**Cycloidal reducer joint for a robot arm, with servo mounting**

**Who and why**
- Arm builders need a compact, stiff, nearly play-free joint that takes a standard servo and carries the next link without a separate bearing.
- Sales and training need a sectioned version that shows the main bearing, the cycloidal stage and the input bearing while it turns. This release is that version. Service units use the same pieces, left closed.

**Ratings (closed unit)**
- Ratio 81, endless rotation
- Output torque: 167 N m rated, 412 N m starting, 833 N m in an emergency stop
- Tilting moment 882 N m; axial thrust 3,920 N
- Backlash at the output: 1 arc-minute at most
- Bearing life (L10) of the whole unit: 6,000 h at 167 N m and 15 rpm

**Size and mass**
- Within 160 mm diameter and 130 mm length, without motor
- 7 kg at most, without motor

**Must fit**
- Fixed link: bore 124 H7; sixteen M6 bolts, grade 12.9, at 15 N m on a 135 mm circle
- Driven link: bore 105 H7; six M10 bolts in two opposite groups of three, one at radius 32.5 mm and two at radius 36 mm, 35° to either side; one 5 mm dowel at radius 21 mm
- Motor: 750 W servo, 3,000 rpm, 2.4 N m continuous, 7.2 N m peak; 80 mm square frame, pilot 70 mm, four M5 on a 90 mm circle, shaft 19 h6, 35 or 40 mm long

**Use**
- Indoors, in any position, without leaking grease
- Motors are changed on the arm with hand tools
- Cables run outside the joint

**Making**
- 1,500 a year in all; only a few are sectioned
- Maker: a gearbox machine shop that buys its rough castings and forgings. It has no profile grinder; such work goes out.

# The design

The links fix most of the outside. The housing must enter a 124 mm bore and the output a 105 mm bore, so bearings and gearing share what lies between. Motor torque is modest: 412 / 81 = 5.1 N m before losses, and 833 / 81 = 10.3 N m in an emergency stop. The hard cases are that stop and the 882 N m tilting moment.

## Where the ratio of 81 comes from

One cycloidal stage with a central eccentric would need about 80 ring pins. On a 104 mm circle they would stand 4.1 mm apart, too close for 4 mm pins, and the eccentric would run at motor speed. I put a spur stage in front. A 12-tooth pinion drives two 24-tooth planets, each planet turns a crank, and the cranks make the cycloid discs orbit inside 40 pins: 1 + 40 × 24 / 12 = 81. The pins then stand 8.2 mm apart and the cranks turn at about 1,480 rpm against the carrier. Splitting it as 20 pins and a 4:1 spur stage fails on room: at module 1.5 a 48-tooth planet is 75 mm across.

Three cranks would share the load better, but the driven link's M10 holes leave only two free sectors. So I use two cranks, at radius 27.5 mm. Each gear pocket is 45 mm across and leaves 2.5 mm of wall inside the 105 mm boss. The pinion fills the centre, which outside cables allow.

One disc would put its whole mesh thrust on the carrier: 833 N m / 35.1 mm = 23.7 kN. Two discs half a turn apart cancel that force and leave only a couple. Each is 9.8 mm thick, has 39 lobes and orbits at 0.9 mm.

## What the cranks carry

In the stop each disc passes 416 N m. The couple across the cranks is 416 / 55 mm = 7.6 kN, and half the disc's mesh thrust adds about 6 kN at the worst angle. The needle bearing on each eccentric sees nearly 14 kN against a static rating of 19.8 kN, a factor of 1.4. The taper bearings at the crank's ends carry about 9.7 kN against 12.1 kN, or 1.25. That is thin and stays open: the longer rollers under Life would raise the factors to about 1.9 and 1.6, which the bearing maker must confirm for the stop.

The needles run directly on the 20 mm eccentrics and in the discs' 26 mm bores. Separate rings would need room that the disc lacks: only 2.25 mm of metal stands between a crank bore and the centre hole, which must let the pinion through. So the discs are through-hardened 100Cr6 and the cranks case-hardened 16MnCr5.

## Holding a tilting arm inside 124 mm

The main bearings are two angular contact rings, 90 × 115 mm, on either side of the pin ring. Their balls lie 30.6 mm apart. Plain radial bearings there would each see 882 / 0.0306 = 29 kN. Set back to back at 40°, their load lines meet the axis about 117 mm apart, which brings it down to 7.6 kN. The tall ribs of the outer rings also keep pins and discs in place.

The inner rings sit on two flanges. The output flange carries two posts that pass through windows in the discs to the support flange. The windows are 1.3 mm larger all round, which leaves 0.4 mm at the end of the 0.9 mm orbit. Half the torque crosses this joint, and two 8 mm dowels could take it alone: 416 / (2 × 34 mm) = 6.1 kN each, or 122 MPa in shear, where a hardened pin stands over 700, and 64 MPa on iron that yields at about 250. Four M8 screws clamp it. The flanges are reamed, pinned, line bored and ground as a pair and stay a pair, because the crank seats must line up across the discs. A single flange would leave the cranks overhung.

Case and flanges are ductile iron. A ring pin presses its groove with at most about 1.2 kN over 4 × 9.8 mm, or 31 MPa, an eighth of the iron's yield strength, so the case needs no hardening. Sand castings suit 1,500 a year for the case and for the flange with its posts; the support flange is a turned slice of cast bar.

## Backlash, and the grinding that goes out

The lobes' flanks are relieved by 0.002 mm. Both flanks at a 36 mm lever give 0.4 arc-minutes. The spur gears have about 0.085 mm of play at an 18 mm radius, which the 40:1 stage cuts to another 0.4. The planets sit on splines without play, and a flat on each crank and a hole in each gear time the two halves alike.

This holds only if lobes and pin grooves are form ground last, the lobes after hardening, and we have no profile grinder. Discs and cases therefore go to a grinding shop, the discs in pairs. Until that is done the mesh binds. Pins are bought in grades of 0.001 mm to take up the rest.

## The motor end

A flexible coupling would add length and wind-up. Instead the pinion shaft has a 19 mm socket that a split collar closes on the motor's shaft. The socket's floor lies 42 mm from the motor's face, so a 40 mm shaft has 2 mm to spare and a 35 mm shaft still enters by 28 mm. One 25 × 42 mm ball bearing carries the shaft in the cover, and the planets pull on opposite sides of the pinion. It is a C3 bearing and floats in its seat, since the motor's own bearings hold the same shaft.

The fixed link's bolts pass through case and cover, and their heads bear on the cover's rim. At 15 N m an M6 pulls 15 / (0.2 × 6 mm) = 12.5 kN. The rim's rounded edge leaves about 34 mm² under each head, so that is 370 MPa. Aluminium would creep there, so the cover is grey iron, which stands some 800 MPa. The sixteen bolts hold by friction: 0.12 × 200 kN × 67.5 mm = 1.6 kN m, against 833 N m. The motor adapter sees no such pressure and is milled from aluminium plate.

Lip seals close the output boss and the input shaft, an O-ring the cover joint, and the driven link the gear pockets. A screw plug in the dome is the grease port.

## Order of assembly

The front main bearing goes on the output flange, the case over it, and the pins into greased grooves from the rear. Cranks, needles, discs, washers and cones are built aside and lowered over the posts as one module. The support flange follows with its bearings; its screws close the main and crank preloads, which ground spacers set. The front slot's guard, seal and planets go in from the front. The cover brings the input shaft, collar and adapter follow, and the other guards come last. For a motor change, a key through the adapter's side reaches the clamp screw.

## Cutting it open

Two slots, 10 mm wide and 87° between their end centres, open the case over the front bearing and over the rear half of the pins. A 102° sector and a flat on the neck open the cover. These are the last milling steps, so closed units skip them and gain the sixth adapter screw. Five of the sixteen bolts cross the flange slot and one adapter screw is lost, so the sectioned unit turns for show only, without load or a grease fill. Fingers could be caught through these openings as it turns, and in the gear pockets where no driven link covers them, so fixed guards of clear, polished polycarbonate close both slots, the sector and the pockets. The front slot's guard must not stand out from the nose, which has to enter the 124 mm bore: it is a ring inside the case, held between the bearing's outer ring and the seal. A curved block fills the flange slot, bored for the bolts that cross it, and leaves less than 6 mm at each rounded end, some 20 mm from the discs, where ISO 13857 asks for 10 mm. A turned shell closes the sector. Two M4 × 40 screws between the arm's bolts hold block and shell. A 3 mm plate on two M4 screws covers the pockets, turns with the output and comes off only to make way for the driven link. Closed units need no guards once the driven link covers their pockets.

## Check against the brief

- Ratio and endless rotation: met, 81.
- Size: met within 160 by 130 mm, 145 mm diameter by 115 mm, or 122 mm with the plate over the pockets.
- Mass: estimated at 6.5 kg sectioned, with its guards, and about 6.9 kg closed, before the longer rollers under Life. To be weighed.
- Starting torque: the motor's peak suffices if efficiency exceeds 5.1 / 7.2 = 71%. To be tested. The peak could also push the output past 412 N m, so the instructions set the drive's current limit at the motor torque that gives 412 N m in that test.
- Rated torque: the bearings don't yet take it for the full life, and 2.4 N m from the motor sustains 167 N m only at 86% efficiency. To be tested; below that, the buyer must be asked for a stronger motor or a lower continuous torque.
- Emergency stop: to be tested. The crank bearings have static factors of 1.25 and 1.4; the thin disc wall needs a proof test, and the collar's grip on the motor's shaft at 10.3 N m has to be worked out.
- Tilting and thrust: load paths are complete; the bearing maker must confirm the special main bearings. To be tested.
- Backlash: 0.8 arc-minutes nominal, resting on outside grinding. To be tested on each unit.
- Life: missed. The needles reach about 6,400 h as a set and the tapers about 7,100 h, but together they give about 3,600 h. Larger needle bearings would thin the disc's 2.25 mm wall further, so the rollers must grow in length instead, in both versions, which share their pieces, before closed units are released: needles and tapers both need about 17% more dynamic rating, (6,000 / 3,600)^0.3 = 1.17, and 30% more length gives 1.3^(7/9) = 1.23. That takes about 7 mm of the 15 mm to spare, or of 8 mm with the plate over the pockets, but at some 0.08 kg per millimetre it adds about 0.6 kg where only 0.1 kg is left, so the case's flange and the cover must be thinned to lose as much.
- Links and motor: met, at the given sizes: pilots 124 h7 and 105 h7, motor seat 70 H7, socket 19 F6.
- Motor change: to be tested, since the 3 mm key clears its access hole by only 0.1 mm. The hole must move from 13 to 14 mm off centre, which gives about 1 mm.
- Leakage in any position: to be tested on a closed unit, with liquid sealant under the driven link, whose joint has no O-ring.
- Views of bearing, cycloidal stage and input: met through the slots and the sector, if the plate that holds the nose is at most 9 mm thick; a deeper bore hides the front slot.

The model still lacks the longer rollers, the thinned case flange and cover, and the moved access hole.

design.py (build123d, millimetres) builds the pieces and their assembly, and ends with product, the parts list, where each made piece names the folder of its shop programs. Its other words: bodies: what moves as one, the first standing still; joins: how the copies of a body hold; joints: a tree, each at 0 in the pose drawn; flexible: thin and springy; loops: pins that close a linkage; couples: gears, screws, belts and cables; order: each copy with the way it comes from, and how far; show: about six seconds of the product at work; stands: false if it is held, hung or bolted down; mounted: what a wall, door or bench holds; planet: wheels on a carrier; part_of: the larger machine; yearly: how many are made in a year; spec: the ratings, loads, sizes and flows of such a product; tolerances: datums, sizes and fits that matter, by piece. Part 1 of 2:

FILE: design.py
"""RV cycloidal joint reducer, size 20E, ratio 81, with an adapter for a 750 W servo motor.

A pinion turns two planet gears; their cranks make two cycloid discs orbit in a ring of pins, and the discs
take the carrier round. This is the sectioned unit: two slots in the case and a sector of the cover lie open,
behind clear guards, so it holds no grease fill; a unit for service leaves the guards and those last milling steps out.
Every piece is built along its own z, which points from the output face to the motor. A station (..._AT) is a
distance from the output face. Profiles are (diameter, z, edge): an edge above 0 is a chamfer, below 0 a radius.
"""
import math

from build123d import *


# Gearing
MODULE = 1.5
PINION_TEETH, PINION_SHIFT = 12, 0.35
PLANET_TEETH = 24
PRESSURE_ANGLE = 20
TOOTH_THINNING = 0.04  # on each gear, for backlash
CRANK_R = 27.5
PINS, PIN_D, PIN_L, PIN_CIRCLE = 40, 4, 19.8, 104
PIN_PHASE = 180 / PINS
LOBES = PINS - 1
THROW = 0.9  # the cranks' eccentricity
PIN_EDGE = 0.4  # the pins' lead-in
LOBE_RELIEF, TIP_RELIEF = 0.002, 0.008  # where the flanks bear, as set by the pins' grade, and at tips and valleys
# Backlash at the output is 0.8 minutes: 0.4 from the lobes and 0.4 from the gears.
# Lobes and pin grooves are form ground last: the hardened discs as a pair from their crank bores, the case from its
# bearing seats. The shop has no profile grinder, so both go out to a grinding shop with their programs
RATIO = 1 + PINS * PLANET_TEETH / PINION_TEETH
CARRIER_ANGLE = -54.6  # the line of the cranks, from the middle of the slots

# Screws: pitch, tap drill, clearance hole, head and key
PITCH = {4: 0.7, 5: 0.8, 6: 1, 8: 1.25, 10: 1.5}
TAP_DRILL = {4: 3.3, 5: 4.2, 6: 5, 8: 6.8, 10: 8.5}
CLEARANCE = {4: 4.5, 6: 6.6, 8: 9}
CAP_HEAD = {4: (7, 3), 6: (10, 5), 8: (13, 6)}
DRILL_POINT = 140
BREAK = 0.3  # chamfer on the mouth of a hole
LEAD_IN = 0.5  # chamfer on a seat

# Bought bearings and seals
MAIN_BORE, MAIN_OD, MAIN_W = 90, 115, 12  # angular contact, 40 degrees
MAIN_OUTER_W, MAIN_INNER_W = 9, 11.5
MAIN_SEAT_D = MAIN_BORE + 0.02  # m5 on both flanges
MAIN_HOUSING_D = MAIN_OD + 0.02  # H7 in the case
MAIN_BALL, MAIN_BALLS, MAIN_BALL_Z = 7, 38, 5.3
TAPER_BORE, TAPER_OD, TAPER_W = 12, 28, 10
CUP_SEAT_D = TAPER_OD - 0.02  # N7
# Needle cages: C 15.7 kN and C0 19.8 kN, against 2.1 kN at the rated torque and 13.8 kN in an emergency stop; the four
# together last 6400 h at 15 rpm. They run without play, as in all such reducers: the rollers are picked by grade.
NEEDLE_BORE, NEEDLE_OD, NEEDLE_W, NEEDLES, NEEDLE_L = 20, 26, 9.8, 21, 8.5
INPUT_BORE, INPUT_OD, INPUT_W = 25, 42, 9  # 6905 C3; it floats in its seat by as much as the motor's pilots are off
INPUT_SEAT_D, INPUT_HOUSING_D = INPUT_BORE + 0.012, INPUT_OD + 0.02  # m5 and H7
SEAL_OD, INPUT_SEAL_OD, SEAL_W, SEAL_RIBS = 120, 37, 7, 18
SEAL_OVERSIZE, LIP_GRIP = 0.3, 0.6  # a seal's rim and lip before fitting
O_RING_BORE, O_RING_CORD = 120, 2
# Circlips: groove diameter, thickness, lug height, back width, plier hole, gap
GEAR_CLIP = (11.5, 1, 3.3, 1.8, 1.7, 3.3)  # DIN 471 12 x 1
SHAFT_CLIP = (23.9, 1.2, 4.4, 3, 2, 4.2)  # DIN 471 25 x 1.2
CUP_CLIP = (29.4, 1.2, 4.8, 2.9, 2, 5.4)  # DIN 472 28 x 1.2
NECK_CLIP = (44.5, 1.75, 5.9, 4.1, 2.5, 8.5)  # DIN 472 42 x 1.75; closed, its lugs pass the shaft's shoulder
CLIP_PLAY = 0.1  # a groove is so much wider than its clip
GEAR_CLIP_ANGLE = -30
KNURLS, KNURL_DEPTH = 36, 0.15  # on the cover screws' heads

# Thrust washer
WASHER_OD, WASHER_T, WASHER_PLAY = 26, 1.5, 0.04

# Case
CASE_AT = 5.5
PILOT_D, NOSE_D, NOSE_LEAD, NOSE_L, NOSE_FILLET = 124, 123.5, 11.5, 24.5, 1.5  # pilot 124 h7 for the arm's bore
FLANGE_D, FLANGE_T, FLANGE_EDGE = 145, 20, 0.9
SPIGOT_D, SPIGOT_L = PILOT_D - 0.02, 10  # h5 in the cover's H7, which centres the pinion within 0.03
FLANGE_BACK = NOSE_L + FLANGE_T
CASE_L = FLANGE_BACK + SPIGOT_L
SEAL_SEAT = 7.5
RING_Z, RING_W = 20.5, 20
O_GROOVE_D, O_GROOVE_Z, O_GROOVE_W = 120.9, FLANGE_BACK + 3.5, 2.7
BOLTS, BOLT_CIRCLE, BOLT = 16, 135, 6  # the arm's M6 bolts, grade 12.9 at 15 N m, which bear on the iron cover
COVER_SCREW_ANGLE, COVER_SCREW_L = 3.5 * 360 / BOLTS, 30
SLOT_W, SLOT_ANGLE, SLOT_FLOOR_R = 10, 43.5, 50
NOSE_SLOT_Z, FLANGE_SLOT_Z = 10.5, RING_Z + RING_W - SLOT_W / 2
CASE_OUTSIDE = [(NOSE_D, 0, 0.7), (NOSE_D, NOSE_LEAD), (PILOT_D, NOSE_LEAD + (PILOT_D - NOSE_D) / 2), (PILOT_D, NOSE_L, -NOSE_FILLET),
                (FLANGE_D, NOSE_L, FLANGE_EDGE), (FLANGE_D, FLANGE_BACK, BREAK), (SPIGOT_D, FLANGE_BACK), (SPIGOT_D, CASE_L, 0.8)]
CASE_INSIDE = [(SEAL_OD, 0, LEAD_IN), (SEAL_OD, SEAL_SEAT), (MAIN_HOUSING_D, SEAL_SEAT, LEAD_IN), (MAIN_HOUSING_D, RING_Z), (PIN_CIRCLE, RING_Z),
               (PIN_CIRCLE, RING_Z + RING_W), (MAIN_HOUSING_D, RING_Z + RING_W), (MAIN_HOUSING_D, CASE_L, LEAD_IN)]
RING_AT = CASE_AT + RING_Z
RING_END = RING_AT + RING_W

# Output flange
BOSS_D, BOSS_L, FACE_EDGE = 105, RING_AT - MAIN_W, 0.6  # pilot 105 h7 for the driven arm
PLATE_L = BOSS_L + MAIN_INNER_W
POCKET_D, RECESS_D, POCKET_DEPTH = 45, 28, 11
CENTRE_BORE = 23
OUTPUT_BOLT, OUTPUT_THREAD_L, OUTPUT_DRILL_L = 10, 15, 19.5  # depths
OUTPUT_MID_R, OUTPUT_SIDE_R, OUTPUT_SPREAD = 32.5, 36, 35
LOCATOR_D, LOCATOR_R, LOCATOR_L = 5, 21, 8  # 5 H7 for the arm's dowel
POST_R0, POST_R1, POST_SPREAD, POST_CORNER = 18, 42, 42, 5
POST_TOP = RING_END + MAIN_W - MAIN_INNER_W
POST_SCREW, POST_SCREW_L, POST_SCREW_R, POST_SCREW_SPREAD = 8, 20, 32, 24
POST_THREAD_L, POST_DRILL_L = 14, 17.5
DOWEL_D, DOWEL_L, DOWEL_R, DOWEL_DEPTH = 8, 30, 34, 12
DOWEL_OVERSIZE, DOWEL_TIGHT = 0.012, DOWEL_D - 0.01  # m6, driven into both flanges
# The flanges are a matched set: screwed together, they are reamed, pinned, line bored and ground as one, and stay a pair.
REAMER_ROOM = 2  # a blind hole is drilled so much deeper than it is reamed
FRONT_CUP_AT = RING_AT - WASHER_T - TAPER_W
OUTPUT_OUTSIDE = [(BOSS_D, 0, FACE_EDGE), (BOSS_D, BOSS_L, BREAK), (MAIN_SEAT_D, BOSS_L), (MAIN_SEAT_D, PLATE_L, LEAD_IN)]

# Support flange and preload spacers
SUPPORT_D, SUPPORT_L = 100, 18.5
MAIN_SPACER_T, SPACER_PLAY = 1.5, 0.1
CRANK_SPACER_BORE, CRANK_SPACER_T = 23, 1
HEAD_BORE, HEAD_DEPTH = 14, 10
SUPPORT_SHOULDER = MAIN_INNER_W + MAIN_SPACER_T
REAR_CUP_AT = RING_END + WASHER_T + TAPER_W
REAR_CLIP_AT = REAR_CUP_AT + CRANK_SPACER_T
SUPPORT_OUTSIDE = [(MAIN_SEAT_D, 0, LEAD_IN), (MAIN_SEAT_D, SUPPORT_SHOULDER), (SUPPORT_D, SUPPORT_SHOULDER, BREAK), (SUPPORT_D, SUPPORT_L, 0.8)]
SUPPORT_INSIDE = [(CENTRE_BORE, 0, LEAD_IN), (CENTRE_BORE, SUPPORT_L, LEAD_IN)]

# Cycloid disc
DISC_T, DISC_HOLE = 9.8, 24.5
WINDOW_ROOM = THROW + 0.4

# Crankshaft and planet gear
CRANK_AT = 1.5
PLANET_AT, PLANET_W = 4.5, 6
SPLINE_TEETH, SPLINE_MODULE, SPLINE_D, SPLINE_L = 12, 1, 11.9, 10.6
SPLINE_PLAY = 0  # the gears are picked to go on with a light push
RUN_OUT_D = 9.4  # a neck in which the hob runs out
CENTRE_HOLE_D, CENTRE_HOLE_L, CENTRE_CONE_D = 2, 4, 4
JOURNAL_D = TAPER_BORE + 0.012  # m5
JOURNAL_Z = FRONT_CUP_AT + 2 - CRANK_AT
ECCENTRIC_Z = RING_AT - CRANK_AT
SHOULDER_R = 0.4  # ground with journal and shoulder; the washer's chamfer clears it
WEB_D, WEB_W = 17, 1  # relief between the eccentrics
ECCENTRIC_W = (RING_W - WEB_W) / 2
ECCENTRIC_END = ECCENTRIC_Z + RING_W
JOURNAL_END = REAR_CUP_AT - CRANK_AT
# Timing: the crank's spline and eccentrics are all set from the flat on its tang, the gear's spline and teeth from its
# timing hole. Flat and hole lie on the rear eccentric's side, in line with a gap of the spline and of the teeth.
TANG_D, TANG_L, TANG_FLAT = 10, 3, 3.5
TIMING_D, TIMING_R, TIMING_DEPTH = 2, 12, 2
CRANK_L = JOURNAL_END + TANG_L
GEAR_GROOVES = (PLANET_AT - CRANK_AT - GEAR_CLIP[1] - CLIP_PLAY, PLANET_AT - CRANK_AT + PLANET_W)
CRANK_FRONT = [(SPLINE_D, 0, LEAD_IN), (SPLINE_D, SPLINE_L), (RUN_OUT_D, SPLINE_L), (RUN_OUT_D, JOURNAL_Z), (JOURNAL_D, JOURNAL_Z, 1),
               (JOURNAL_D, ECCENTRIC_Z, -SHOULDER_R)]
CRANK_REAR = [(JOURNAL_D, ECCENTRIC_END, -SHOULDER_R), (JOURNAL_D, JOURNAL_END, LEAD_IN), (TANG_D, JOURNAL_END), (TANG_D, CRANK_L, BREAK)]
PLANET_D = MODULE * (PLANET_TEETH + 2)
SPLINE_BORE = SPLINE_MODULE * (SPLINE_TEETH - 2) + 0.4
PLANET_OUTSIDE = [(PLANET_D, 0, BREAK), (PLANET_D, PLANET_W, BREAK)]
PLANET_INSIDE = [(SPLINE_BORE, 0, BREAK), (SPLINE_BORE, PLANET_W, BREAK)]

# Cover
COVER_AT = CASE_AT + FLANGE_BACK
RIM_T, STEP_Z = 15, 16.5
DOME_D, DOME_Z = 117, 27.5
CONE_D, CONE_Z, CONE_BLEND, NECK_D, COVER_L = 84, 43.5, 3, 56, 50
NECK_PLAY, NECK_SEAT, NECK_MOUTH_D = 0.02, 3, 40  # the neck is the adapter's pilot, h7 in H7
ROOM_D, ROOM_Z = 106, 20
BEARING_Z, LIP_D, LIP_W = 24, 34, 3
INPUT_SEAL_Z = BEARING_Z + INPUT_W + LIP_W
SECTOR_ANGLE, NECK_FLAT, FLAT_Z = 51, 13, 37
PLUG_D, PLUG_PITCH, PLUG_R, PLUG_ANGLE, PLUG_RING_T = 8, 1, 48, -68, 1  # grease port
PLUG_FACE_D, PLUG_FACE_Z = 13, DOME_Z - 0.5  # spot face to DIN 3852 for the sealing ring
NECK_SCREW, NECK_SCREW_L, NECK_SCREW_R, NECK_SCREW_ANGLES = 4, 25, 24.5, (30, 60, 120, 210, 240, 300)
NECK_THREAD_L, NECK_DRILL_L = 9.5, 11.5  # the threads begin under the flat, in whole metal; the screws, at 3 N m, go 8 deep
COVER_OUTSIDE = [(FLANGE_D, 0, BREAK), (FLANGE_D, RIM_T, -1), (PILOT_D, RIM_T), (PILOT_D, STEP_Z, BREAK), (DOME_D, STEP_Z), (DOME_D, DOME_Z, -1),
                 (CONE_D, DOME_Z, -CONE_BLEND), (NECK_D - NECK_PLAY, CONE_Z, -CONE_BLEND), (NECK_D - NECK_PLAY, COVER_L, BREAK)]
COVER_INSIDE = [(PILOT_D, 0, 1), (PILOT_D, SPIGOT_L + 0.5), (ROOM_D, SPIGOT_L + 0.5, LEAD_IN), (ROOM_D, ROOM_Z, -2),
                (INPUT_HOUSING_D, ROOM_Z, LEAD_IN), (INPUT_HOUSING_D, BEARING_Z + INPUT_W), (LIP_D, BEARING_Z + INPUT_W), (LIP_D, INPUT_SEAL_Z),
                (INPUT_SEAL_OD, INPUT_SEAL_Z), (INPUT_SEAL_OD, INPUT_SEAL_Z + SEAL_SEAT), (NECK_MOUTH_D, INPUT_SEAL_Z + SEAL_SEAT + 3), (NECK_MOUTH_D, COVER_L)]

# Motor adapter, for the 80 mm servo frame: pilot 70 H7, four M5 on a circle of 90, shaft 19 x 35 or 40
ADAPTER_AT = COVER_AT + COVER_L - NECK_SEAT
ADAPTER_W, ADAPTER_T, ADAPTER_CORNER, ADAPTER_EDGE = 80, 18, 6.5, 0.4
MOTOR_PILOT_D, MOTOR_PILOT_L, MOTOR_CIRCLE, MOTOR_SCREW = 70, 4, 90, 5
MOTOR_SHAFT_D = 19
MOTOR_THREAD_L, MOTOR_DRILL_L = 12, 15
ADAPTER_BORE, SMALL_HEAD_BORE, ADAPTER_GRIP = 42, 8, 7
KEY_HOLE, KEY_HOLE_Y, KEY_HOLE_Z, KEY_THREAD_L, KEY_HOLE_EDGE = 8, -13, 4.7, 16, 0.2

# Input shaft and clamp collar
SHAFT_AT = 4
PINION_W = 8
PINION_D = MODULE * (PINION_TEETH + 2 + 2 * PINION_SHIFT)
SHANK_D, SHANK_END, SHOULDER_D = 15, 62, 27
SEAT_Z = COVER_AT + BEARING_Z - SHAFT_AT
COLLAR_AT, COLLAR_D, COLLAR_W, COLLAR_FLAT = 96, 37, 12, 16
SLEEVE_D, SLEEVE_Z, SLEEVE_PLAY = 22, COLLAR_AT - SHAFT_AT, 0.05
WAIST_D, WAIST_W = 21, 3  # the sleeve's fingers bend here, clear of the collar
SHAFT_L = SLEEVE_Z + COLLAR_W
SOCKET_D = MOTOR_SHAFT_D + 0.02  # F6: the motor's h6 shaft slides in, under the pressed bearing too
SOCKET_L, SOCKET_FILLET = 35, 0.8  # its floor lies 42 behind the motor's face
SLITS, SLIT_W, SLIT_L, SLIT_ANGLE = 3, 1, 11.5, -90
CLAMP_SCREW, CLAMP_SCREW_L, CLAMP_R, CLAMP_SEAT, CLAMP_HEAD_BORE = 4, 12, 14.5, 4.5, 7.5
COLLAR_PIN_D, COLLAR_PIN_L, SLEEVE_HOLE = 2, 6, 2.5  # the pin keeps the slack collar on, its slit over one of the sleeve's
SHAFT_OUTSIDE = [(PINION_D, 0, LEAD_IN), (PINION_D, PINION_W, LEAD_IN), (SHANK_D, PINION_W), (SHANK_D, SHANK_END), (SHOULDER_D, SHANK_END + (SHOULDER_D - SHANK_D) / 2),
                 (SHOULDER_D, SEAT_Z), (INPUT_SEAT_D, SEAT_Z), (INPUT_SEAT_D, SLEEVE_Z, 0.8), (SLEEVE_D - SLEEVE_PLAY, SLEEVE_Z), (SLEEVE_D - SLEEVE_PLAY, SHAFT_L, BREAK)]
COLLAR_OUTSIDE = [(COLLAR_D, 0, LEAD_IN), (COLLAR_D, COLLAR_W, LEAD_IN)]
COLLAR_INSIDE = [(SLEEVE_D, 0, LEAD_IN), (SLEEVE_D, COLLAR_W, LEAD_IN)]

# Clear guards over the openings of the sectioned unit
GUARD_SCREW, GUARD_SCREW_L, GUARD_SCREW_ANGLE = 4, 40, 1.5 * 360 / BOLTS  # between the arm's bolts, through shell and block into the case
BEARING_GUARD_BORE, BEARING_GUARD_W = 112, 8.8  # from the bearing's outer ring to the seal's web, clear of cage and lip
SLOT_GUARD_BORE, SLOT_GUARD_D, SLOT_GUARD_W, SLOT_GUARD_ANGLE = 110, 144, 9.8, 43
SECTOR_GUARD_T, SECTOR_GUARD_PLAY, SECTOR_GUARD_ANGLE = 2, 0.4, 59  # it laps over the sector's edges
SECTOR_GUARD_END = COVER_L - NECK_SEAT - 0.2  # just short of the adapter
GUARD_TAB_D, GUARD_TAB_W, GUARD_TAB_T = 143, 13, 5.5  # tabs on the cover's rim, between the bolts' heads
POCKET_GUARD_T, POCKET_SCREW_L, POCKET_SCREW_R, POCKET_THREAD_L, POCKET_DRILL_L = 3, 10, 45, 9, 12


def polar(radius, angle):
    return radius * math.cos(math.radians(angle)), radius * math.sin(math.radians(angle))


CRANKS = [(CRANK_R, 0), (-CRANK_R, 0)]
BOLT_HOLES = [polar(BOLT_CIRCLE / 2, k * 360 / BOLTS) for k in range(BOLTS)]
COVER_SCREWS = [polar(BOLT_CIRCLE / 2, COVER_SCREW_ANGLE + k * 180) for k in range(2)]
SPARE_HOLES = [polar(BOLT_CIRCLE / 2, COVER_SCREW_ANGLE + 90 + k * 180) for k in range(2)]  # the cover also fits a quarter turn on
PIN_PLACES = [polar(PIN_CIRCLE / 2, PIN_PHASE + k * 360 / PINS) for k in range(PINS)]
OUTPUT_HOLES = [polar(OUTPUT_SIDE_R if k else OUTPUT_MID_R, side + k * OUTPUT_SPREAD) for side in (90, 270) for k in (-1, 0, 1)]
LOCATOR = (0, -LOCATOR_R)
POST_SCREWS = [polar(POST_SCREW_R, side + k * POST_SCREW_SPREAD) for side in (90, 270) for k in (-1, 1)]
DOWELS = [(0, DOWEL_R), (0, -DOWEL_R)]
ADAPTER_HOLES = [polar(NECK_SCREW_R, angle) for angle in NECK_SCREW_ANGLES]
NECK_SCREWS = [polar(NECK_SCREW_R, angle) for angle in NECK_SCREW_ANGLES if angle > SECTOR_ANGLE]  # the sixth falls in the open sector
MOTOR_SCREWS = [polar(MOTOR_CIRCLE / 2, 45 + k * 90) for k in range(4)]
PLUG = polar(PLUG_R, PLUG_ANGLE)
GUARD_SCREWS = [polar(BOLT_CIRCLE / 2, angle) for angle in (-GUARD_SCREW_ANGLE, GUARD_SCREW_ANGLE)]
POCKET_SCREWS = [(0, POCKET_SCREW_R), (0, -POCKET_SCREW_R)]


# Sketches that several pieces use

def half_section(points):
    """The closed profile of a turned piece, with its chamfers and radii."""
    with BuildSketch(Plane.XZ) as section:
        with BuildLine():
            Polyline(*[(p[0] / 2, p[1]) for p in points], close=True)
        make_face()
        for d, z, edge in (p for p in points if len(p) == 3):
            corner = section.vertices().sort_by_distance((d / 2, z, 0))[0]
            if edge > 0:
                chamfer(corner, edge)
            else:
                fillet(corner, -edge)
    return section.sketch


def ring_section(bore, outside, z, width, edge=0):
    corners = [(outside, z), (outside, z + width), (bore, z + width), (bore, z)]
    return half_section([(*corner, edge) if edge else corner for corner in corners])


def groove_section(clip, seat_d, z):
    """A circlip's groove in a shaft or a bore, from z on."""
    inside = seat_d + math.copysign(1, seat_d - clip[0])
    return ring_section(min(clip[0], inside), max(clip[0], inside), z, clip[1] + CLIP_PLAY)


def point_length(d):
    return d / 2 / math.tan(math.radians(DRILL_POINT / 2))


def blind_hole(d, depth, drill_d, drill_depth, mouth=BREAK):
    """The room of a tapped or reamed hole, from z = 0 down, with its drill's point."""
    with BuildPart() as room:
        revolve(half_section([(0, 0), (d + 2 * mouth, 0), (d, -mouth), (d, -depth), (drill_d, -depth), (drill_d, -drill_depth),
                              (0, -drill_depth - point_length(drill_d))]), Axis.Z)
    return room.part


def through_hole(d, length, top=BREAK, bottom=BREAK):
    """The room of a hole from z = 0 up, with a chamfer at each mouth."""
    with BuildPart() as room:
        revolve(half_section([(0, 0), *([(d + 2 * bottom, 0)] if bottom else []), (d, bottom), (d, length - top),
                              *([(d + 2 * top, length)] if top else []), (0, length)]), Axis.Z)
    return room.part


def centre_hole():
    """A centre hole with a 60 degree cone, from z = 0 up."""
    cone = (CENTRE_CONE_D - CENTRE_HOLE_D) / 2 * math.sqrt(3)
    with BuildPart() as room:
        revolve(half_section([(0, 0), (CENTRE_CONE_D, 0), (CENTRE_HOLE_D, cone), (CENTRE_HOLE_D, CENTRE_HOLE_L),
                              (0, CENTRE_HOLE_L + point_length(CENTRE_HOLE_D))]), Axis.Z)
    return room.part


def flank(module, teeth, shift, thinning, tip_d):
    """(radius, degrees from the tooth's middle) along an involute flank, from the base circle to the tip."""
    pressure = math.radians(PRESSURE_ANGLE)
    base = module * teeth / 2 * math.cos(pressure)
    half = (math.pi / 2 + 2 * shift * math.tan(pressure) - thinning / module) / teeth + math.tan(pressure) - pressure
    last = math.sqrt((tip_d / 2 / base) ** 2 - 1)
    return [(base * math.hypot(1, roll), math.degrees(half - roll + math.atan(roll))) for roll in (last * math.sqrt(k / 6) for k in range(7))]


def toothed(module, teeth, tip_d, root_d, shift=0, thinning=0):
    """The outline of a gear or spline, with a gap on +x."""
    side = flank(module, teeth, shift, thinning, tip_d)
    root, foot, step = root_d / 2, side[0][1], 360 / teeth
    with BuildSketch() as outline:
        with BuildLine():
            for middle in ((k + 0.5) * step for k in range(teeth)):
                rising, falling = ([polar(r, middle + way * a) for r, a in side] for way in (-1, 1))
                Line(polar(root, middle - foot), rising[0])
                Spline(*rising)
                RadiusArc(rising[-1], falling[-1], -tip_d / 2)
                Spline(*falling)
                Line(falling[0], polar(root, middle + foot))
                RadiusArc(polar(root, middle + foot), polar(root, middle + step - foot), -root)
        make_face()
    return outline.sketch


def tooth_gaps(module, teeth, blank_d, shift=0, thinning=TOOTH_THINNING):
    """What the hob takes from a blank."""
    with BuildSketch() as gaps:
        Circle(blank_d / 2 + 1)
        add(toothed(module, teeth, blank_d + 0.2, module * (teeth - 2.5 + 2 * shift), shift, thinning), mode=Mode.SUBTRACT)
    return gaps.sketch


def lobe_point(angle, stock=0):
    """A point of the cycloid: the inner parallel of the trochoid that a pin's centre draws on the disc. A valley lies at angle 0."""
    shift = (TIP_RELIEF - LOBE_RELIEF) / (1 - math.sqrt(1 - (2 * THROW * PINS / PIN_CIRCLE) ** 2))  # a smaller circle relieves tips more than flanks
    t, radius = math.radians(angle), PIN_CIRCLE / 2 - shift
    x, y = radius * math.cos(t) - THROW * math.cos(PINS * t), radius * math.sin(t) - THROW * math.sin(PINS * t)
    nx, ny = radius * math.cos(t) - THROW * PINS * math.cos(PINS * t), radius * math.sin(t) - THROW * PINS * math.sin(PINS * t)
    inward = (PIN_D / 2 + TIP_RELIEF - shift - stock) / math.hypot(nx, ny)
    return x - inward * nx, y - inward * ny


def lobe_angles(steps):
    """Angles from one valley to the next, closer where the curve turns fast."""
    return [360 / LOBES * (k / steps - 0.75 * math.sin(math.tau * k / steps) / math.tau) for k in range(steps + 1)]


def lobed_outline(stock=0):
    with BuildSketch() as outline:
        with BuildLine():
            for k in range(LOBES):
                Spline(*[lobe_point(k * 360 / LOBES + angle, stock) for angle in lobe_angles(24)])
        make_face()
    return outline.sketch


def post_outlines(room=0):
    """The carrier's two posts; with room, the discs' windows round them."""
    with BuildSketch() as posts:
        Circle(POST_R1)
        Circle(POST_R0, mode=Mode.SUBTRACT)
        Polygon((0, 0), polar(2 * POST_R1, 90 - POST_SPREAD), polar(2 * POST_R1, 90 + POST_SPREAD), align=None, mode=Mode.INTERSECT)
        fillet(posts.vertices(), POST_CORNER)
        if room:
            offset(amount=room)
        mirror(about=Plane.XZ)
    return posts.sketch


def recess_outline():
    """Two gear pockets, joined by the centre recess."""
    with BuildSketch() as recess:
        Circle(RECESS_D / 2)
        with Locations(*CRANKS):
            Circle(POCKET_D / 2)
    return recess.sketch


def adapter_outline():
    with BuildSketch() as square:
        Rectangle(ADAPTER_W, ADAPTER_W)
        chamfer(square.vertices(), ADAPTER_CORNER)
    return square.sketch


# Made pieces

def make_case():
    with BuildPart() as case:
        revolve(half_section(CASE_OUTSIDE + CASE_INSIDE[::-1]), Axis.Z)
        revolve(ring_section(O_GROOVE_D, FLANGE_D, O_GROOVE_Z, O_GROOVE_W), Axis.Z, mode=Mode.SUBTRACT)
        with Locations(*[(x, y, RING_Z) for x, y in PIN_PLACES]):  # the pins lie half sunk in these grooves, and come in from the rear
            add(through_hole(PIN_D, RING_W, BREAK, 0), mode=Mode.SUBTRACT)
        for places, d in ((BOLT_HOLES, CLEARANCE[BOLT]), (COVER_SCREWS, BOLT), (GUARD_SCREWS, GUARD_SCREW)):
            with Locations(*[(x, y, NOSE_L) for x, y in places]):
                add(through_hole(d, FLANGE_T), mode=Mode.SUBTRACT)
        with Locations(*[(x, y, FLANGE_SLOT_Z) for x, y in GUARD_SCREWS]):  # only the wall in front of the slot keeps its thread
            add(through_hole(CLEARANCE[GUARD_SCREW], FLANGE_BACK - FLANGE_SLOT_Z, BREAK, 0), mode=Mode.SUBTRACT)
        for z in (NOSE_SLOT_Z, FLANGE_SLOT_Z):  # the slots that lay the main bearing and the pins open
            with BuildSketch(Plane.XY.offset(z - SLOT_W / 2)):
                Polygon((0, 0), polar(FLANGE_D, -SLOT_ANGLE), polar(FLANGE_D, SLOT_ANGLE), align=None)
            extrude(amount=SLOT_W, mode=Mode.SUBTRACT)
            for angle in (-SLOT_ANGLE, SLOT_ANGLE):
                with BuildSketch(Plane((*polar(SLOT_FLOOR_R, angle), z), x_dir=(0, 0, 1), z_dir=(*polar(1, angle), 0))):
                    Circle(SLOT_W / 2)
                extrude(amount=FLANGE_D / 2, mode=Mode.SUBTRACT)
    return case.part


def make_output_flange():
    with BuildPart() as flange:
        revolve(half_section([(0, 0), *OUTPUT_OUTSIDE, (0, PLATE_L)]), Axis.Z)
        with BuildSketch(Plane.XY.offset(PLATE_L)):
            add(post_outlines())
        extrude(amount=POST_TOP - PLATE_L)
        chamfer(flange.edges().group_by(Axis.Z)[-1], LEAD_IN)
        extrude(recess_outline(), POCKET_DEPTH, dir=(0, 0, 1), mode=Mode.SUBTRACT)
        chamfer(flange.faces().sort_by(Axis.Z)[0].inner_wires()[0].edges(), FACE_EDGE)
        with Locations((0, 0, POCKET_DEPTH)):
            add(through_hole(CENTRE_BORE, PLATE_L - POCKET_DEPTH, 0, 0), mode=Mode.SUBTRACT)
            with Locations(*CRANKS):
                add(crank_seat(PLATE_L - POCKET_DEPTH, FRONT_CUP_AT - POCKET_DEPTH - CUP_CLIP[1] - CLIP_PLAY, LEAD_IN, 0), mode=Mode.SUBTRACT)
        with Locations(*OUTPUT_HOLES):
            add(blind_hole(OUTPUT_BOLT, OUTPUT_THREAD_L, TAP_DRILL[OUTPUT_BOLT], OUTPUT_DRILL_L), rotation=(180, 0, 0), mode=Mode.SUBTRACT)
        with Locations(*POCKET_SCREWS):
            add(blind_hole(GUARD_SCREW, POCKET_THREAD_L, TAP_DRILL[GUARD_SCREW], POCKET_DRILL_L), rotation=(180, 0, 0), mode=Mode.SUBTRACT)
        with Locations(LOCATOR):
            add(blind_hole(LOCATOR_D, LOCATOR_L, LOCATOR_D - 0.2, LOCATOR_L + REAMER_ROOM), rotation=(180, 0, 0), mode=Mode.SUBTRACT)
        with Locations(*[(x, y, POST_TOP) for x, y in POST_SCREWS]):
            add(blind_hole(POST_SCREW, POST_THREAD_L, TAP_DRILL[POST_SCREW], POST_DRILL_L), mode=Mode.SUBTRACT)
        with Locations(*[(x, y, POST_TOP) for x, y in DOWELS]):
            add(blind_hole(DOWEL_TIGHT, DOWEL_DEPTH, DOWEL_D - 0.2, DOWEL_DEPTH + REAMER_ROOM), mode=Mode.SUBTRACT)
    return flange.part


def crank_seat(length, groove_z, top, bottom):
    """The room of a taper bearing's seat, with the groove for its circlip."""
    with BuildPart() as room:
        add(through_hole(CUP_SEAT_D, length, top, bottom))
        revolve(groove_section(CUP_CLIP, CUP_SEAT_D, groove_z), Axis.Z)
    return room.part


def make_support_flange():
    with BuildPart() as flange:
        revolve(half_section(SUPPORT_OUTSIDE + SUPPORT_INSIDE[::-1]), Axis.Z)
        with Locations(*CRANKS):
            add(crank_seat(SUPPORT_L, REAR_CLIP_AT - POST_TOP, LEAD_IN, LEAD_IN), mode=Mode.SUBTRACT)
        with Locations(*DOWELS):
            add(through_hole(DOWEL_TIGHT, SUPPORT_L), mode=Mode.SUBTRACT)
        with Locations(*[(x, y, SUPPORT_L) for x, y in POST_SCREWS]):
            CounterBoreHole(CLEARANCE[POST_SCREW] / 2, HEAD_BORE / 2, HEAD_DEPTH)
    return flange.part


def make_cycloid_disc():
    with BuildPart() as disc:
        lobes, chamfered = lobed_outline().face(), lobed_outline(-BREAK).face()  # the chamfers lead the disc in between the pins
        loft([chamfered, Pos(0, 0, BREAK) * lobes, Pos(0, 0, DISC_T - BREAK) * lobes, Pos(0, 0, DISC_T) * chamfered], ruled=True)
        extrude(post_outlines(WINDOW_ROOM), DISC_T, dir=(0, 0, 1), mode=Mode.SUBTRACT)
        Hole(DISC_HOLE / 2)
        with Locations(*CRANKS):  # the needles' outer raceways
            add(through_hole(NEEDLE_OD, DISC_T), mode=Mode.SUBTRACT)
    return disc.part


def make_crankshaft():
    with BuildPart() as crank:
        revolve(half_section([(0, 0), *CRANK_FRONT, (WEB_D, ECCENTRIC_Z), (WEB_D, ECCENTRIC_END), *CRANK_REAR, (0, CRANK_L)]), Axis.Z)
        with Locations((-TANG_FLAT, 0, JOURNAL_END)):
            Box(TANG_D, TANG_D, TANG_L, align=(Align.MAX, Align.CENTER, Align.MIN), mode=Mode.SUBTRACT)
        for x, z in ((THROW, ECCENTRIC_Z), (-THROW, ECCENTRIC_Z + ECCENTRIC_W + WEB_W)):
            with Locations((x, 0, z)):
                Cylinder(NEEDLE_BORE / 2, ECCENTRIC_W, align=(Align.CENTER, Align.CENTER, Align.MIN))
        chamfer([edge for edge in crank.edges().filter_by(GeomType.CIRCLE) if math.isclose(edge.radius, NEEDLE_BORE / 2)
                 and abs(edge.center().Z - ECCENTRIC_Z - RING_W / 2) > WEB_W], BREAK)  # lead-ins for the needles
        for z in GEAR_GROOVES:
            revolve(groove_section(GEAR_CLIP, SPLINE_D, z), Axis.Z, mode=Mode.SUBTRACT)
        extrude(tooth_gaps(SPLINE_MODULE, SPLINE_TEETH, SPLINE_D, 0, SPLINE_PLAY), SPLINE_L, dir=(0, 0, 1), mode=Mode.SUBTRACT)
        with Locations(Pos(), Pos(0, 0, CRANK_L) * Rot(180, 0, 0)):
            add(centre_hole(), mode=Mode.SUBTRACT)
    return crank.part


def make_planet_gear():
    with BuildPart() as gear:
        revolve(half_section(PLANET_OUTSIDE + PLANET_INSIDE[::-1]), Axis.Z)
        extrude(tooth_gaps(MODULE, PLANET_TEETH, PLANET_D), PLANET_W, dir=(0, 0, 1), mode=Mode.SUBTRACT)
        extrude(toothed(SPLINE_MODULE, SPLINE_TEETH, TAPER_BORE, SPLINE_BORE - 0.4), PLANET_W, dir=(0, 0, 1), mode=Mode.SUBTRACT)
        with Locations((-TIMING_R, 0)):
            Cylinder(TIMING_D / 2, TIMING_DEPTH, align=(Align.CENTER, Align.CENTER, Align.MIN), mode=Mode.SUBTRACT)
    return gear.part


def make_input_shaft():
    socket = SHAFT_L - SOCKET_L
    with BuildPart() as shaft:
        revolve(half_section([(0, 0), *SHAFT_OUTSIDE, (SOCKET_D, SHAFT_L, BREAK), (SOCKET_D, socket, -SOCKET_FILLET), (0, socket)]), Axis.Z)
        revolve(groove_section(SHAFT_CLIP, INPUT_BORE, SEAT_Z + INPUT_W), Axis.Z, mode=Mode.SUBTRACT)
        revolve(ring_section(WAIST_D, INPUT_BORE, SLEEVE_Z, WAIST_W), Axis.Z, mode=Mode.SUBTRACT)
        add(centre_hole(), mode=Mode.SUBTRACT)
        extrude(tooth_gaps(MODULE, PINION_TEETH, PINION_D, PINION_SHIFT), PINION_W, dir=(0, 0, 1), mode=Mode.SUBTRACT)
        with BuildSketch(Plane.XY.offset(SHAFT_L)):  # the slits let the collar close the sleeve on the motor's shaft
            with PolarLocations(SLEEVE_D / 2, SLITS, SLIT_ANGLE):
                Rectangle(SLEEVE_D / 2, SLIT_W)
        extrude(amount=-SLIT_L, mode=Mode.SUBTRACT)
        with BuildSketch(Plane((0, 0, SLEEVE_Z + COLLAR_W / 2), z_dir=(0, 1, 0))):
            Circle(SLEEVE_HOLE / 2)
        extrude(amount=SLEEVE_D, mode=Mode.SUBTRACT)
    return shaft.part


def make_clamp_collar():
    across = Plane((0, -CLAMP_R, COLLAR_W / 2), x_dir=(0, 1, 0), z_dir=(1, 0, 0))
    with BuildPart() as collar:
        revolve(half_section(COLLAR_OUTSIDE + COLLAR_INSIDE[::-1]), Axis.Z)
        with BuildSketch():
            Rectangle(SLIT_W, COLLAR_D, align=(Align.CENTER, Align.MAX))
            with Locations((0, COLLAR_FLAT)):  # the flat balances the screw's pocket
                Rectangle(COLLAR_D, COLLAR_D, align=(Align.CENTER, Align.MIN))
        extrude(amount=COLLAR_W, mode=Mode.SUBTRACT)
        for d, start in ((CLAMP_HEAD_BORE, CLAMP_SEAT), (CLEARANCE[CLAMP_SCREW], 0), (CLAMP_SCREW, -COLLAR_D / 2)):
            with BuildSketch(across.offset(start)):
                Circle(d / 2)
            extrude(amount=COLLAR_D, mode=Mode.SUBTRACT)
        with BuildSketch(Plane((0, 0, COLLAR_W / 2), z_dir=(0, 1, 0))):
            Circle(COLLAR_PIN_D / 2)
        extrude(amount=COLLAR_FLAT, mode=Mode.SUBTRACT)
    return collar.part


def make_cover():
    with BuildPart() as cover:
        revolve(half_section(COVER_OUTSIDE + COVER_INSIDE[::-1]), Axis.Z)
        revolve(groove_section(NECK_CLIP, INPUT_OD, BEARING_Z - NECK_CLIP[1] - CLIP_PLAY), Axis.Z, mode=Mode.SUBTRACT)
        with Locations(*BOLT_HOLES, *COVER_SCREWS, *SPARE_HOLES):
            add(through_hole(CLEARANCE[BOLT], RIM_T, BREAK, 0), mode=Mode.SUBTRACT)
        with Locations(*GUARD_SCREWS):
            add(through_hole(CLEARANCE[GUARD_SCREW], RIM_T, BREAK, 0), mode=Mode.SUBTRACT)
        with Locations(*[(x, y, FLAT_Z) for x, y in NECK_SCREWS]):
            add(through_hole(CLEARANCE[NECK_SCREW], COVER_L - FLAT_Z, BREAK, 0), mode=Mode.SUBTRACT)
            add(blind_hole(NECK_SCREW, NECK_THREAD_L, TAP_DRILL[NECK_SCREW], NECK_DRILL_L, (CLEARANCE[NECK_SCREW] - NECK_SCREW) / 2), mode=Mode.SUBTRACT)
        with Locations((*PLUG, STEP_Z)):
            add(through_hole(PLUG_D, PLUG_FACE_Z - STEP_Z, BREAK, 0), mode=Mode.SUBTRACT)
        with Locations((*PLUG, COVER_L)):
            Hole(PLUG_FACE_D / 2, COVER_L - PLUG_FACE_Z)
        with BuildSketch(Plane.XY.offset(STEP_Z)):  # the sector that lays the input bearing and seal open
            Polygon((0, 0), polar(FLANGE_D, -SECTOR_ANGLE), polar(FLANGE_D, SECTOR_ANGLE), align=None)
        extrude(amount=COVER_L, mode=Mode.SUBTRACT)
        with Locations((NECK_FLAT, 0, FLAT_Z)):
            Box(FLANGE_D, FLANGE_D, COVER_L, align=(Align.MIN, Align.CENTER, Align.MIN), mode=Mode.SUBTRACT)
    return cover.part


def make_motor_adapter():
    side = Plane((ADAPTER_W / 2, KEY_HOLE_Y, KEY_HOLE_Z), x_dir=(0, 1, 0), z_dir=(1, 0, 0))
    with BuildPart() as adapter:
        extrude(adapter_outline(), ADAPTER_T)
        chamfer(adapter.edges().group_by(Axis.Z)[0] + adapter.edges().group_by(Axis.Z)[-1], ADAPTER_EDGE)
        Hole(ADAPTER_BORE / 2)
        add(through_hole(NECK_D, NECK_SEAT, 0, ADAPTER_EDGE), mode=Mode.SUBTRACT)
        with Locations((0, 0, ADAPTER_T - MOTOR_PILOT_L)):
            add(through_hole(MOTOR_PILOT_D, MOTOR_PILOT_L, ADAPTER_EDGE, 0), mode=Mode.SUBTRACT)
        with Locations(*[(x, y, ADAPTER_T) for x, y in MOTOR_SCREWS]):
            add(blind_hole(MOTOR_SCREW, MOTOR_THREAD_L, TAP_DRILL[MOTOR_SCREW], MOTOR_DRILL_L), mode=Mode.SUBTRACT)
        with Locations(*[(x, y, ADAPTER_T) for x, y in ADAPTER_HOLES]):
            CounterBoreHole(CLEARANCE[NECK_SCREW] / 2, SMALL_HEAD_BORE / 2, ADAPTER_T - ADAPTER_GRIP)
        with Locations(side):  # the key reaches the clamp screw through this hole, once the input is turned to it
            add(blind_hole(KEY_HOLE, KEY_THREAD_L, TAP_DRILL[KEY_HOLE], ADAPTER_W / 2, KEY_HOLE_EDGE), mode=Mode.SUBTRACT)
    return adapter.part


def plain_ring(bore, outside, width, edge=0):
    with BuildPart() as ring:
        revolve(ring_section(bore, outside, 0, width, edge), Axis.Z)
    return ring.part


def make_main_spacer():
    """Ground to the measured stack: it sets the main bearings' preload. Its chamfer faces the flange's shoulder and clears the ground corner."""
    bore = MAIN_BORE + SPACER_PLAY
    with BuildPart() as spacer:
        revolve(half_section([(SUPPORT_D, 0), (SUPPORT_D, MAIN_SPACER_T), (bore, MAIN_SPACER_T), (bore, 0, LEAD_IN)]), Axis.Z)
    return spacer.part


def make_crank_spacer():
    """Ground to the measured stack: it sets a crank's preload, 0.5 kN."""
    return plain_ring(CRANK_SPACER_BORE, TAPER_OD - SPACER_PLAY, CRANK_SPACER_T)


def make_thrust_washer():
    """Hardened and ground: it guides a needle cage, and a cone clamps it on the crank's shoulder."""
    bore = JOURNAL_D + WASHER_PLAY
    with BuildPart() as washer:
        revolve(half_section([(WASHER_OD, 0), (WASHER_OD, WASHER_T), (bore, WASHER_T, LEAD_IN), (bore, 0, LEAD_IN)]), Axis.Z)
    return washer.part


def make_bearing_guard():
    """A clear ring inside the front slot, over the main bearing's cage."""
    return plain_ring(BEARING_GUARD_BORE, MAIN_OD - SPACER_PLAY, BEARING_GUARD_W)


def make_slot_guard():
    """A clear block in the flange's slot, bored for the arm's bolts."""
    with BuildPart() as guard:
        with BuildSketch():
            Circle(SLOT_GUARD_D / 2)
            Circle(SLOT_GUARD_BORE / 2, mode=Mode.SUBTRACT)
            Polygon((0, 0), polar(FLANGE_D, -SLOT_GUARD_ANGLE), polar(FLANGE_D, SLOT_GUARD_ANGLE), align=None, mode=Mode.INTERSECT)
            with Locations(*BOLT_HOLES):
                Circle(CLEARANCE[BOLT] / 2, mode=Mode.SUBTRACT)
            with Locations(*GUARD_SCREWS):
                Circle(CLEARANCE[GUARD_SCREW] / 2, mode=Mode.SUBTRACT)
        extrude(amount=SLOT_GUARD_W)
    return guard.part


def make_sector_guard():
    """A clear shell that follows the cover's outside from rim to neck; its z is the cover's."""
    near, far = SECTOR_GUARD_PLAY, SECTOR_GUARD_PLAY + SECTOR_GUARD_T
    inside, outside = ([(d + 2 * out, z + out) for d, z in ((DOME_D, DOME_Z), (CONE_D, DOME_Z), (NECK_D, CONE_Z))] for out in (near, far))
    with BuildPart() as guard:
        revolve(half_section([(GUARD_TAB_D, RIM_T), (PILOT_D + 2 * near, RIM_T), (PILOT_D + 2 * near, STEP_Z + near), (DOME_D + 2 * near, STEP_Z + near),
                              *inside, (NECK_D + 2 * near, SECTOR_GUARD_END), (NECK_D + 2 * far, SECTOR_GUARD_END), *outside[::-1],
                              (DOME_D + 2 * far, RIM_T + GUARD_TAB_T), (GUARD_TAB_D, RIM_T + GUARD_TAB_T)]), Axis.Z)
        with BuildSketch():  # beyond the dome only the two tabs stay
            Circle(PILOT_D / 2)
            with Locations(*[Rot(0, 0, angle) * Pos(BOLT_CIRCLE / 2, 0) for angle in (-GUARD_SCREW_ANGLE, GUARD_SCREW_ANGLE)]):
                Rectangle(GUARD_TAB_W, GUARD_TAB_W)
            Polygon((0, 0), polar(FLANGE_D, -SECTOR_GUARD_ANGLE), polar(FLANGE_D, SECTOR_GUARD_ANGLE), align=None, mode=Mode.INTERSECT)
        extrude(amount=COVER_L, mode=Mode.INTERSECT)
        with Locations(*[(x, y, RIM_T) for x, y in GUARD_SCREWS]):
            add(through_hole(CLEARANCE[GUARD_SCREW], GUARD_TAB_T, 0, 0), mode=Mode.SUBTRACT)
    return guard.part


def make_pocket_guard():
    """A clear plate over the gear pockets, for as long as no driven link covers them."""
    with BuildPart() as guard:
        with BuildSketch():
            Circle(BOSS_D / 2 - FACE_EDGE)
            with Locations(*POCKET_SCREWS):
                Circle(CLEARANCE[GUARD_SCREW] / 2, mode=Mode.SUBTRACT)
        extrude(amount=POCKET_GUARD_T)
    return guard.part


# Bought pieces

def main_ring(points):
    with BuildPart() as ring:
        revolve(half_section(points), Axis.Z)
        with Locations((0, 0, MAIN_BALL_Z)):
            Torus((MAIN_BORE + MAIN_OD) / 4, MAIN_BALL / 2 + 0.02, mode=Mode.SUBTRACT)
    return ring.part


def make_main_outer_ring():
    """Its tall rib, at z = 0, keeps the pins and the discs in."""
    rib, lip = 100, 109
    return main_ring([(rib, 0), (MAIN_OD, 0, LEAD_IN), (MAIN_OD, MAIN_OUTER_W, BREAK), (lip, MAIN_OUTER_W), (lip, MAIN_BALL_Z), (rib, MAIN_BALL_Z)])


def make_main_inner_ring():
    rib, lip, start = 101, 96, MAIN_W - MAIN_INNER_W
    return main_ring([(MAIN_BORE, start, BREAK), (lip, start), (lip, MAIN_BALL_Z), (rib, MAIN_BALL_Z), (rib, MAIN_W), (MAIN_BORE, MAIN_W, LEAD_IN)])


def make_main_balls():
    with BuildPart() as balls:
        revolve(half_section([(102, 5), (106, 5), (108, 9.4), (111, 9.4), (111, 11.4, -0.5), (102, 11.4)]), Axis.Z)  # the cage
        with Locations((0, 0, MAIN_BALL_Z)):
            with PolarLocations((MAIN_BORE + MAIN_OD) / 4, MAIN_BALLS):
                Sphere(MAIN_BALL / 2, rotation=(0, 0, 180))
    return balls.part


TAPER_LEAN, TAPER_HALF, TAPER_APEX, TAPER_ROLLERS = 11, 2, -47, 15  # roller axis, roller's own taper, where the cones meet
TAPER_ROLLER_L = 6.5


def taper_d(angle, z):
    return 2 * (z - TAPER_APEX) * math.tan(math.radians(angle))


def make_taper_cup():
    width, race = TAPER_W - 2, TAPER_LEAN + TAPER_HALF
    with BuildPart() as cup:
        revolve(half_section([(taper_d(race, 0) + 0.04, 0), (TAPER_OD, 0, BREAK), (TAPER_OD, width, BREAK), (taper_d(race, width) + 0.04, width)]), Axis.Z)
    return cup.part


def make_taper_cone():
    low, high, race = 1.7, TAPER_W - 1.3, TAPER_LEAN - TAPER_HALF
    start, length = (low + 0.2 - TAPER_APEX) / math.cos(math.radians(TAPER_LEAN)), TAPER_ROLLER_L
    with BuildPart() as cone:
        revolve(half_section([(TAPER_BORE, 1, BREAK), (16.5, 1), (16.5, low - 0.2), (taper_d(race, low) + 0.1, low), (taper_d(race, high) + 0.1, high),
                              (19.5, high), (19.5, TAPER_W), (TAPER_BORE, TAPER_W, LEAD_IN)]), Axis.Z)
        revolve(half_section([(19.1, 0.9), (20.1, 0.9), (23.2, TAPER_W - 1), (22.2, TAPER_W - 1)]), Axis.Z)  # the cage
        with Locations(*[Rot(0, 0, 360 * k / TAPER_ROLLERS) * Pos(0, 0, TAPER_APEX) * Rot(0, TAPER_LEAN, 0) * Pos(0, 0, start + length / 2) for k in range(TAPER_ROLLERS)]):
            Cone(start * math.tan(math.radians(TAPER_HALF)), (start + length) * math.tan(math.radians(TAPER_HALF)), length)
    return cone.part


def make_needle_cage():
    needle, middle = (NEEDLE_OD - NEEDLE_BORE) / 2, (NEEDLE_OD + NEEDLE_BORE) / 2
    with BuildPart() as cage:
        revolve(ring_section(middle - 1, middle + 1, 0, NEEDLE_W), Axis.Z)
        with Locations((0, 0, NEEDLE_W / 2)):
            with PolarLocations(middle / 2, NEEDLES):
                Cylinder(needle / 2, NEEDLE_L)
    return cage.part


def make_ring_pin():
    with BuildPart() as pin:
        Cylinder(PIN_D / 2, PIN_L, align=(Align.CENTER, Align.CENTER, Align.MIN))
        chamfer(pin.edges().filter_by(GeomType.CIRCLE), PIN_EDGE)
    return pin.part


def make_dowel():
    """A pull dowel: an M5 screw draws it, and a flat lets the air out of the blind hole."""
    tapped, depth, vent = 5, 8, 0.15
    with BuildPart() as dowel:
        Cylinder((DOWEL_D + DOWEL_OVERSIZE) / 2, DOWEL_L, align=(Align.CENTER, Align.CENTER, Align.MIN))
        chamfer(dowel.edges().filter_by(GeomType.CIRCLE), LEAD_IN)
        with Locations((0, 0, DOWEL_L)):
            Hole(tapped / 2, depth)
        with Locations((0, DOWEL_D / 2 - vent)):
            Box(DOWEL_D, DOWEL_D, DOWEL_L, align=(Align.CENTER, Align.MIN, Align.MIN), mode=Mode.SUBTRACT)
    return dowel.part


def make_collar_pin():
    wall, taper, slot = 0.4, 0.45, 0.25
    with BuildPart() as pin:
        Cylinder(COLLAR_PIN_D / 2, COLLAR_PIN_L, align=(Align.CENTER, Align.CENTER, Align.MAX))
        chamfer(pin.edges().filter_by(GeomType.CIRCLE), taper, wall / 2)
        Hole(COLLAR_PIN_D / 2 - wall)
        Box(slot, COLLAR_PIN_D, COLLAR_PIN_L, align=(Align.CENTER, Align.MAX, Align.MAX), mode=Mode.SUBTRACT)
    return pin.part


def make_input_inner_ring():
    return plain_ring(INPUT_BORE, 30.3, INPUT_W, BREAK)


def make_input_outer_ring():
    land, eye, shield = 36.7, 30.4, 0.4
    with BuildPart() as ring:
        revolve(half_section([(land, 0), (INPUT_OD, 0, BREAK), (INPUT_OD, INPUT_W, BREAK), (land, INPUT_W), (land, INPUT_W - shield),
                              (eye, INPUT_W - shield), (eye, shield), (land, shield)]), Axis.Z)
    return ring.part


def seal_section(bore, outside):
    """A lip seal with a dust lip and a garter spring; its closed face, the air side, is at z = 0."""
    return half_section([(outside + SEAL_OVERSIZE, 0, 0.4), (outside + SEAL_OVERSIZE, SEAL_W, 0.4), (outside - 3, SEAL_W), (outside - 3, 2), (bore + 4, 2), (bore + 3.6, 3.5), (bore + 5.4, 4.2),
                         (bore + 5.4, 5.8), (bore + 3, 6.5), (bore - LIP_GRIP, 5), (bore + 2, 2), (bore, 0.6), (bore, 0.3), (bore + 2.6, 0.8), (bore + 3.4, 0)])


def make_output_seal():
    inner, outer, depth = 55, 58, 0.4
    with BuildPart() as seal:
        revolve(seal_section(BOSS_D, SEAL_OD), Axis.Z)
        with BuildSketch():  # the moulded panels between its ribs
            Circle(outer)
            Circle(inner, mode=Mode.SUBTRACT)
            with PolarLocations((inner + outer) / 2, SEAL_RIBS, 2):
                Rectangle(2 * (outer - inner), 1, mode=Mode.SUBTRACT)
        extrude(amount=depth, mode=Mode.SUBTRACT)
    return seal.part


def make_input_seal():
    with BuildPart() as seal:
        revolve(seal_section(INPUT_BORE, INPUT_SEAL_OD), Axis.Z)
    return seal.part


def make_o_ring():
    with BuildPart() as ring:
        Torus((O_RING_BORE + O_RING_CORD) / 2, O_RING_CORD / 2)
    return ring.part

def shaft_circlip(groove, thickness, lug, back, hole, gap):
    inner, across = groove / 2, gap / 2 + hole
    with BuildPart() as ring:
        with BuildSketch() as flat:
            with Locations((0, 0.2 * back)):
                Circle(inner + 0.8 * back)  # off centre: the ring thins toward its lugs
            with Locations((-across, -0.6 * inner), (across, -0.6 * inner)):
                Rectangle(2 * hole, inner + lug, align=(Align.CENTER, Align.MAX))
            Circle(inner + lug, mode=Mode.INTERSECT)
            Circle(inner, mode=Mode.SUBTRACT)
            Rectangle(gap, inner + 2 * lug, align=(Align.CENTER, Align.MAX), mode=Mode.SUBTRACT)
            fillet(flat.vertices(), 0.15 * back)
            with Locations(*[(x, -math.sqrt((inner + lug - hole) ** 2 - across ** 2)) for x in (-across, across)]):
                Circle(hole / 2, mode=Mode.SUBTRACT)
        extrude(amount=thickness)
    return ring.part


def bore_circlip(groove, thickness, lug, back, hole, gap):
    outer = groove / 2
    reach, across = outer - lug + hole, gap / 2 + hole
    turn = math.asin(across / reach)
    with BuildPart() as ring:
        with BuildSketch() as flat:
            Circle(outer + back)
            with Locations((0, -0.2 * back)):
                Circle(outer - 0.8 * back, mode=Mode.SUBTRACT)
            with Locations(Rot(0, 0, math.degrees(turn)) * Pos(-gap / 4, -outer)):
                Rectangle(2 * hole + gap / 2, 2 * lug)
            mirror(about=Plane.YZ)
            Circle(outer, mode=Mode.INTERSECT)
            Rectangle(gap, 2 * outer, align=(Align.CENTER, Align.MAX), mode=Mode.SUBTRACT)
            fillet(flat.vertices(), 0.2 * back)
            with Locations(*[(x, -reach * math.cos(turn)) for x in (-across, across)]):
                Circle(hole / 2, mode=Mode.SUBTRACT)
        extrude(amount=thickness)
    return ring.part


def cap_screw(d, length):
    head, key = CAP_HEAD[d]
    with BuildPart() as screw:
        revolve(half_section([(0, -length), (d, -length, min(0.12 * d, 0.6)), (d, 0), (head, 0), (head, d, 0.08 * d), (0, d)]), Axis.Z)
        with BuildSketch(Plane.XY.offset(d)):
            RegularPolygon(key / 2, 6, major_radius=False)
        extrude(amount=-0.55 * d, mode=Mode.SUBTRACT)
    return screw.part


def make_cover_screw():
    with BuildPart() as screw:
        add(cap_screw(BOLT, COVER_SCREW_L))
        with BuildSketch(Plane.XY.offset(1)):  # the head's knurl
            with PolarLocations(CAP_HEAD[BOLT][0] / 2, KNURLS):
                RegularPolygon(KNURL_DEPTH, 4)
        extrude(amount=BOLT, mode=Mode.SUBTRACT)
    return screw.part


def make_grease_plug():
    length, collar, height, key = 8, 12, 3, 4
    with BuildPart() as plug:
        revolve(half_section([(0, -length), (PLUG_D, -length, 0.7), (PLUG_D, 0), (collar, 0), (collar, height, LEAD_IN), (0, height)]), Axis.Z)
        with BuildSketch(Plane.XY.offset(height)):
            RegularPolygon(key / 2, 6, major_radius=False)
        extrude(amount=-key, mode=Mode.SUBTRACT)
    return plug.part


def make_plug_ring():
    return plain_ring(PLUG_D + 0.2, 11.5, PLUG_RING_T)


ECCENTRIC_ANGLE = PIN_PHASE - LOBES * (CARRIER_ANGLE - PIN_PHASE)
CRANK_ANGLE = ECCENTRIC_ANGLE - CARRIER_ANGLE
PINION_STEP = 360 / PINION_TEETH
SHAFT_ANGLE = 180 + (CARRIER_ANGLE + PINION_STEP / 2 - CRANK_ANGLE * PLANET_TEETH / PINION_TEETH) % PINION_STEP  # in mesh with both planets
FRAME = Location(Plane((0, 0, FLANGE_D / 2), x_dir=(0, -1, 0), z_dir=(1, 0, 0)))
CARRIER = FRAME * Rot(0, 0, CARRIER_ANGLE)
CRANK_FRAMES = [CARRIER * Pos(x, y) * Rot(0, 0, CRANK_ANGLE) for x, y in CRANKS]
DISC_FRAMES = [FRAME * Pos(*polar(THROW, ECCENTRIC_ANGLE + turn)) * Rot(0, 0, CARRIER_ANGLE + turn) for turn in (0, 180)]
INPUT = FRAME * Rot(0, 0, SHAFT_ANGLE)
DISCS_AT = [RING_AT + (RING_W / 2 - DISC_T) / 2 + k * RING_W / 2 for k in range(2)]


def at(station, x=0, y=0):
    return Pos(x, y, station)


def reversed_at(station, x=0, y=0):
    """For a piece whose own z points to the output face."""
    return Pos(x, y, station) * Rot(180, 0, 0)


if __name__ == "__main__":
    pin, disc, crank, planet, dowel = make_ring_pin(), make_cycloid_disc(), make_crankshaft(), make_planet_gear(), make_dowel()
    outer_ring, inner_ring, balls = make_main_outer_ring(), make_main_inner_ring(), make_main_balls()
    cup, cone, needles, washer, spacer = make_taper_cup(), make_taper_cone(), make_needle_cage(), make_thrust_washer(), make_crank_spacer()
    gear_clip, cup_clip = shaft_circlip(*GEAR_CLIP), bore_circlip(*CUP_CLIP)
    post_screw, cover_screw, neck_screw = cap_screw(POST_SCREW, POST_SCREW_L), make_cover_screw(), cap_screw(NECK_SCREW, NECK_SCREW_L)
    main_seats = [reversed_at(RING_AT), at(RING_END)]
    taper_seats = [at(FRONT_CUP_AT), reversed_at(REAR_CUP_AT)]
    guard_screw, pocket_screw = cap_screw(GUARD_SCREW, GUARD_SCREW_L), cap_screw(GUARD_SCREW, POCKET_SCREW_L)
    assembly = Compound(children=[
        FRAME * at(CASE_AT) * make_case(),  # Case-1
        *[FRAME * at(RING_AT + (RING_W - PIN_L) / 2, *place) * pin for place in PIN_PLACES],  # Ring pin
        *[FRAME * seat * outer_ring for seat in main_seats],  # Main bearing outer ring
        *[CARRIER * seat * balls for seat in main_seats],  # Main bearing balls
        *[CARRIER * seat * inner_ring for seat in main_seats],  # Main bearing inner ring
        FRAME * at(CASE_AT + SEAL_SEAT - SEAL_W) * make_output_seal(),  # Output seal-1
        FRAME * at(CASE_AT + O_GROOVE_Z + O_GROOVE_W / 2) * make_o_ring(),  # O-ring-1
        CARRIER * make_output_flange(),  # Output flange-1
        CARRIER * at(POST_TOP) * make_support_flange(),  # Support flange-1
        CARRIER * reversed_at(POST_TOP + SUPPORT_SHOULDER) * make_main_spacer(),  # Main spacer-1
